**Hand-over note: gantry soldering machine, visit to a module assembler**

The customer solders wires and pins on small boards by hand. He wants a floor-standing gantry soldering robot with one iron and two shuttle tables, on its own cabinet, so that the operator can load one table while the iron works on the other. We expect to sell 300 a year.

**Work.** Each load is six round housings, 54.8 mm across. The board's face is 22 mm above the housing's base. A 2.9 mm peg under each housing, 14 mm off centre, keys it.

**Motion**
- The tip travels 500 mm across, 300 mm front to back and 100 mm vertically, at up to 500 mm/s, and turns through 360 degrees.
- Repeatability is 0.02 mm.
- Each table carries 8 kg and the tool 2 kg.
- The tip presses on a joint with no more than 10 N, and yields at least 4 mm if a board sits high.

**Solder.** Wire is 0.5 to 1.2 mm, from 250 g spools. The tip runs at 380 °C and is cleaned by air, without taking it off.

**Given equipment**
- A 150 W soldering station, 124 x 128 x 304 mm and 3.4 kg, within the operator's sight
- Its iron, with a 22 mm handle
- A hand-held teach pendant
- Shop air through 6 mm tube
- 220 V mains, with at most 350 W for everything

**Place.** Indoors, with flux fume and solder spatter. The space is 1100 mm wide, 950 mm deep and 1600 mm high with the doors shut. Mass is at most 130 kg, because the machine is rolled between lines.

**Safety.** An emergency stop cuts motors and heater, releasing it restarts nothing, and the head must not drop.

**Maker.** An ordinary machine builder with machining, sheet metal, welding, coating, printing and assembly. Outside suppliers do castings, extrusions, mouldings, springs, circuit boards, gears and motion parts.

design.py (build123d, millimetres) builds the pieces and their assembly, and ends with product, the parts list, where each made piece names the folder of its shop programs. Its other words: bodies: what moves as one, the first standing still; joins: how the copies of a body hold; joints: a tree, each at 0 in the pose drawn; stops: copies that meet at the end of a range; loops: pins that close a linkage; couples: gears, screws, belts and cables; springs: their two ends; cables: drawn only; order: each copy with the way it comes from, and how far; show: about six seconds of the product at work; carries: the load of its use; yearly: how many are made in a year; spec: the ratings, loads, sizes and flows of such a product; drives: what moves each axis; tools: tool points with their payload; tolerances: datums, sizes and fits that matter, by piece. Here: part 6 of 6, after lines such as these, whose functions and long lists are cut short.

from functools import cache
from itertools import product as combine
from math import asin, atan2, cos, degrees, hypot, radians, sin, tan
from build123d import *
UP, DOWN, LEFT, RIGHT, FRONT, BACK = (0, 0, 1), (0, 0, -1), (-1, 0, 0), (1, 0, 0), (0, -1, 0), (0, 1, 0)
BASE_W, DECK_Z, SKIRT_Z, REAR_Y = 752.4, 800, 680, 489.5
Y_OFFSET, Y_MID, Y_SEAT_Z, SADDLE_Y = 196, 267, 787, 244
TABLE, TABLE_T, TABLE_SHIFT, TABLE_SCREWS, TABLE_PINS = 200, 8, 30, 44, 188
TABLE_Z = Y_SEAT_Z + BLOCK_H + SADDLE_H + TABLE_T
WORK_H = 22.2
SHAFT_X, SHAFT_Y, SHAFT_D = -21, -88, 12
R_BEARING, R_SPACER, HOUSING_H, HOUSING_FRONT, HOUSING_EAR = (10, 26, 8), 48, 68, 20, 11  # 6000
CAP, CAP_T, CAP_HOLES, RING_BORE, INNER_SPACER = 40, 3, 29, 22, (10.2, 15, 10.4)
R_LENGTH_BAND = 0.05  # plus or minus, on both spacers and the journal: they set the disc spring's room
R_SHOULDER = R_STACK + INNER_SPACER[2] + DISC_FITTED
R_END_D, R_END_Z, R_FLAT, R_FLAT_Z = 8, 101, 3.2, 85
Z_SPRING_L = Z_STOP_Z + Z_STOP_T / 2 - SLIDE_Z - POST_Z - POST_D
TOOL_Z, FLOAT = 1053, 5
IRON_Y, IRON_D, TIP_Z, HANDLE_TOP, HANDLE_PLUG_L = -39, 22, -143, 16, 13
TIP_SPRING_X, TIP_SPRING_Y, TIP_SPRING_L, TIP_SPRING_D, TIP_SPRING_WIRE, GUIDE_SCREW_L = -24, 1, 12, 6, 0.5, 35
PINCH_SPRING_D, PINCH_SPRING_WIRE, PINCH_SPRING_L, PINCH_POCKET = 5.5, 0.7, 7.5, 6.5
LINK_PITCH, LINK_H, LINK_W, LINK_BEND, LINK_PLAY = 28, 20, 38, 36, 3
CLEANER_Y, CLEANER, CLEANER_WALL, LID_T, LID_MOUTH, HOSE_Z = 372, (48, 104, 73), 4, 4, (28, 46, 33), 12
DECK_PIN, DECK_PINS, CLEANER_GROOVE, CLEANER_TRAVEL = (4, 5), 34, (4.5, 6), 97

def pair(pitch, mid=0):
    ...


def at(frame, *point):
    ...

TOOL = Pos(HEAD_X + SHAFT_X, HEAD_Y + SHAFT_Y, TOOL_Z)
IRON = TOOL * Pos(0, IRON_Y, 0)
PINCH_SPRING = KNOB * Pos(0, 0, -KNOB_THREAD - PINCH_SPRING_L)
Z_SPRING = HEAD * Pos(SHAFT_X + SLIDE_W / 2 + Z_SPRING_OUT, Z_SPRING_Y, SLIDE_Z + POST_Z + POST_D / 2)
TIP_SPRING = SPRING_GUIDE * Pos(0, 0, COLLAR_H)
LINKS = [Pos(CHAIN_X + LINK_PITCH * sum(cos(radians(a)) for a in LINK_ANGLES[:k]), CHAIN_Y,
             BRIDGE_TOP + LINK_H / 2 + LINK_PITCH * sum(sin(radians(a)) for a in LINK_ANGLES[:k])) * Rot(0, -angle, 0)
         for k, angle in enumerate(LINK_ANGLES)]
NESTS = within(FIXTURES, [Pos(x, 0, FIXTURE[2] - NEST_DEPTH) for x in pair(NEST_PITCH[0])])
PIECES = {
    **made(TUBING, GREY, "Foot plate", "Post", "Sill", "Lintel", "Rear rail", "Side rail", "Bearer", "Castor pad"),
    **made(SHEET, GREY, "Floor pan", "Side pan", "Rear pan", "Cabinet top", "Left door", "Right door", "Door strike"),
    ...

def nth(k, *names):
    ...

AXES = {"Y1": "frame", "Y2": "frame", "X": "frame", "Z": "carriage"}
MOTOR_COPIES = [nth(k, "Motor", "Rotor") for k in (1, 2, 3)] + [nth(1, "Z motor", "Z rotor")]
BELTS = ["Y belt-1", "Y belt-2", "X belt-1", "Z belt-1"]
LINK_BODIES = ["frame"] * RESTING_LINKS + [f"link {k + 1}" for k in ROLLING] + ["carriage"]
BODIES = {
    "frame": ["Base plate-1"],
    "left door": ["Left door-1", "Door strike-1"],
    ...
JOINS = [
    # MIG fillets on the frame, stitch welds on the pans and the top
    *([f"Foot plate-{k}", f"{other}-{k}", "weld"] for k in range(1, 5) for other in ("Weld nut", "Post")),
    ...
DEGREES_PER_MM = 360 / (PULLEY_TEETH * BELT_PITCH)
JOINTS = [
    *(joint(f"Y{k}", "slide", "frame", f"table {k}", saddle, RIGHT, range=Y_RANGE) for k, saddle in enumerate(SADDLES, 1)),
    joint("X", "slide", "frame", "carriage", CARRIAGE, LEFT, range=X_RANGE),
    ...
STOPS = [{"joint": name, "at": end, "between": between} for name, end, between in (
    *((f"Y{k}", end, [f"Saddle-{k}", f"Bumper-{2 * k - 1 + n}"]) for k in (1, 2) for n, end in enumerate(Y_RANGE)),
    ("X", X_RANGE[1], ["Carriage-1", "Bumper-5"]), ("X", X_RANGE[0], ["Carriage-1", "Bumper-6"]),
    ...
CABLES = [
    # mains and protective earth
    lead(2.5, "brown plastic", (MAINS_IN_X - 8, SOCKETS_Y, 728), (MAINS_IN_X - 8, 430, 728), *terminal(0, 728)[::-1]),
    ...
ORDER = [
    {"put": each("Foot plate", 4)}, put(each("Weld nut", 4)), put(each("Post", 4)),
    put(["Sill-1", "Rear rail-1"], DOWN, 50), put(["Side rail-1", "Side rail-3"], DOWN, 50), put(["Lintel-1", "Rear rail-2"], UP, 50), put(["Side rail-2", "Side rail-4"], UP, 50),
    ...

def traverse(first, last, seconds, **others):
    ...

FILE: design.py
def solder(count):
    touch, give = round(at(NESTS[0], 0, 0, WORK_H)[2] - TOOL_Z - TIP_Z, 1), 2
    return [{"move": {"Z": touch}, "seconds": 0.35}, {"move": {"Z": touch - give, "float": give}, "seconds": 0.1},
            {"move": {"feed": -120 * count, "pressure roller": 120 * count, "spool": -48 * count}, "seconds": 0.5}, {"move": {"Z": touch, "float": 0}, "seconds": 0.1}, {"move": {"Z": 15}, "seconds": 0.35}]


def clean(shift):
    return [{"move": {"X": -TOOL.position.X}, "seconds": 0.2}, {"move": {"Z": DECK_Z + CLEANER[2] + LID_T / 2 - TOOL_Z - TIP_Z}, "seconds": 0.5},
            {"move": {"Z": 15}, "seconds": 0.5}, {"move": {"X": 2 * LINK_PITCH * shift}, "seconds": 0.2}]


def close_length(lower, upper, length):
    """A length of the R spindle's stack, between two ring faces that are given by their diameters."""
    return {"datums": [(sum(lower) / 4, 0, 0)], "features": [{"at": (sum(upper) / 4, 0, length), "place": R_LENGTH_BAND}]}


product = {
    "name": "Gantry soldering robot, one iron and two tables",
    "yearly": 300,
    "pieces": PIECES,
    "tolerances": {"Inner spacer": close_length(INNER_SPACER[:2], INNER_SPACER[:2], INNER_SPACER[2]),
                   "Outer spacer": close_length((RING_BORE, R_BEARING[1]), (RING_BORE, R_BEARING[1]), R_SPACER),
                   "Tool shaft": close_length((R_BEARING[0], SHAFT_D), (R_END_D, R_BEARING[0]), R_SHOULDER)},
    "bodies": BODIES,
    "joins": JOINS,
    "joints": JOINTS,
    "stops": STOPS,
    "loops": [{"between": LINK_BODIES[-2:], "at": tuple(LINKS[-1].position), "axis": FRONT}],
    "couples": [
        *({"follows": f"{axis} rotor", "drive": axis, "ratio": DEGREES_PER_MM * (1 if axis == "X" else -1), "between": nth(k, "Pulley", "Belt clamp"), "belt": belt}
          for k, (axis, belt) in enumerate(zip(AXES, BELTS), 1)),
        *({"follows": f"{axis} idler", "drive": f"{axis} rotor", "between": nth(k, "Idler", "Pulley"), "belt": belt} for k, (axis, belt) in enumerate(zip(AXES, BELTS), 1)),
        {"follows": "R rotor", "drive": "R", "between": ["R pinion-1", "R pulley-1"], "belt": "R belt-1"},
    ],
    "springs": [{"copy": "Z spring-1", "from": ["slide", at(Z_SPRING, 0, 0, 0)], "to": ["carriage", at(Z_SPRING, 0, 0, Z_SPRING_L)]},
                {"copy": "Tip spring-1", "from": ["iron", at(TIP_SPRING, 0, 0, 0)], "to": ["tool", at(TIP_SPRING, 0, 0, TIP_SPRING_L)]},
                {"copy": "Pinch spring-1", "from": ["pressure block", at(PINCH_SPRING, 0, 0, 0)], "to": ["knob", at(PINCH_SPRING, 0, 0, PINCH_SPRING_L)]}],
    # Peak is the holding torque, on the belts over the pulley's 9.55 mm pitch radius, on R times 72 / 16 less the belt's loss; rated is what is left at top speed.
    "drives": [*({"joint": axis, "by": motor, "rated": 70, "peak": 125, "speed": 500} for axis, motor in zip(("Y1", "Y2", "X"), MOTOR_COPIES)),
               {"joint": "Z", "by": MOTOR_COPIES[3], "rated": 50, "peak": 83, "speed": 500, "brake": True},
               {"joint": "R", "by": nth(1, "Small motor", "Small rotor"), "rated": 1.3, "peak": 1.9, "speed": 360},
               {"joint": "feed", "by": nth(2, "Small motor", "Small rotor"), "rated": 0.35, "peak": 0.45, "speed": 360}],
    "tools": [{"on": "Iron tip-1", "at": at(IRON, 0, 0, TIP_Z), "payload_kg": 2},
              *({"on": f"Table-{k}", "at": (x, SADDLE_Y + TABLE_SHIFT, TABLE_Z), "payload_kg": 8} for k, x in enumerate(pair(2 * Y_OFFSET), 1))],
    # Rails
    #   220 V, 1.6 A: inlet with switch, fuse and filter -> supply; -> contactor -> heater relay -> outlet -> station (150 W) -> iron lead.
    #   Earth: inlet -> supply; -> outlet -> station, its bracket and the tip; -> base plate -> cabinet, rear panel and shell, whose serrated nuts bond the front panel.
    #   24 V, 14.6 A: supply -> interface board, fused 10 A -> branch fuses: motion card (ribbon) 1 A, fans 0.5 A, sensors 0.5 A, stop circuit 1.5 A.
    #   24 V switched, 7 A: two 16 A relays in series -> 3 A fuse for each of six drivers; -> 1 A fuse -> brake, air valve, contactor, heater relay.
    #   5 V, 0.2 A: converter on the interface board -> buffers -> the drivers' step and direction inputs; -> their enable inputs.
    # Loads and inputs
    #   Fans: the left one draws air in, the right one blows it out behind the drivers.
    #   Y1, Y2, X (2.8 A), Z (2.5 A), R and feed (1.5 A) motors: drivers 1, 2, 6, 5, 4 and 3 (4 A peak), each by 4 x 0.5 mm2; Z, R and feed through the chain.
    #   Z brake, air valve and contactor: a transistor output each. The brake closes and the contactor opens when the switched rail drops.
    #   Six home sensors (the two of R on one lead), five buttons and two rockers: board inputs. Wire switch: two more cores of the feed motor's and its driver's cables.
    #   R homes on its half disc's edge at mid-travel. It first swings 20 degrees each way: if the other edge passes, the index flag tells which end that is.
    #   Stop mushroom: one contact feeds a latch relay, which the left button sets; the other is read by the card. The latch feeds both power relays' coils and
    #   precharges the switched rail through 22 ohms and a 0.2 A resettable fuse. The card reads back that rail and the link between the relays, and closes them
    #   only if neither has welded. Until they have closed, the enable line holds drivers, brake, contactor and heater off.
    #   Pendant: DE-9 socket -> card.
    "cables": CABLES,
    "order": ORDER,
    "show": [{"move": {"Y2": -120, "cleaner": CLEANER_TRAVEL}, "seconds": 0.6}, *solder(1), *traverse(0, -1, 0.6, R=(0, -90), Y1=(0, 8)), *solder(2),
             *traverse(-1, 3, 1, R=(-90, 180), Y1=(8, -120)), *clean(3), *traverse(3, 6, 0.8, R=(180, 0), Y2=(-120, -30)), *solder(3)],
    "carries": [{"on": [f"Table-{k}"], "newtons": 80} for k in (1, 2)],
    "spec": {"size": [960, None, 1437], "volts": 220, "watts": 350, "hot": {"Iron tip-1": 380},
             "grams": 105000},
}
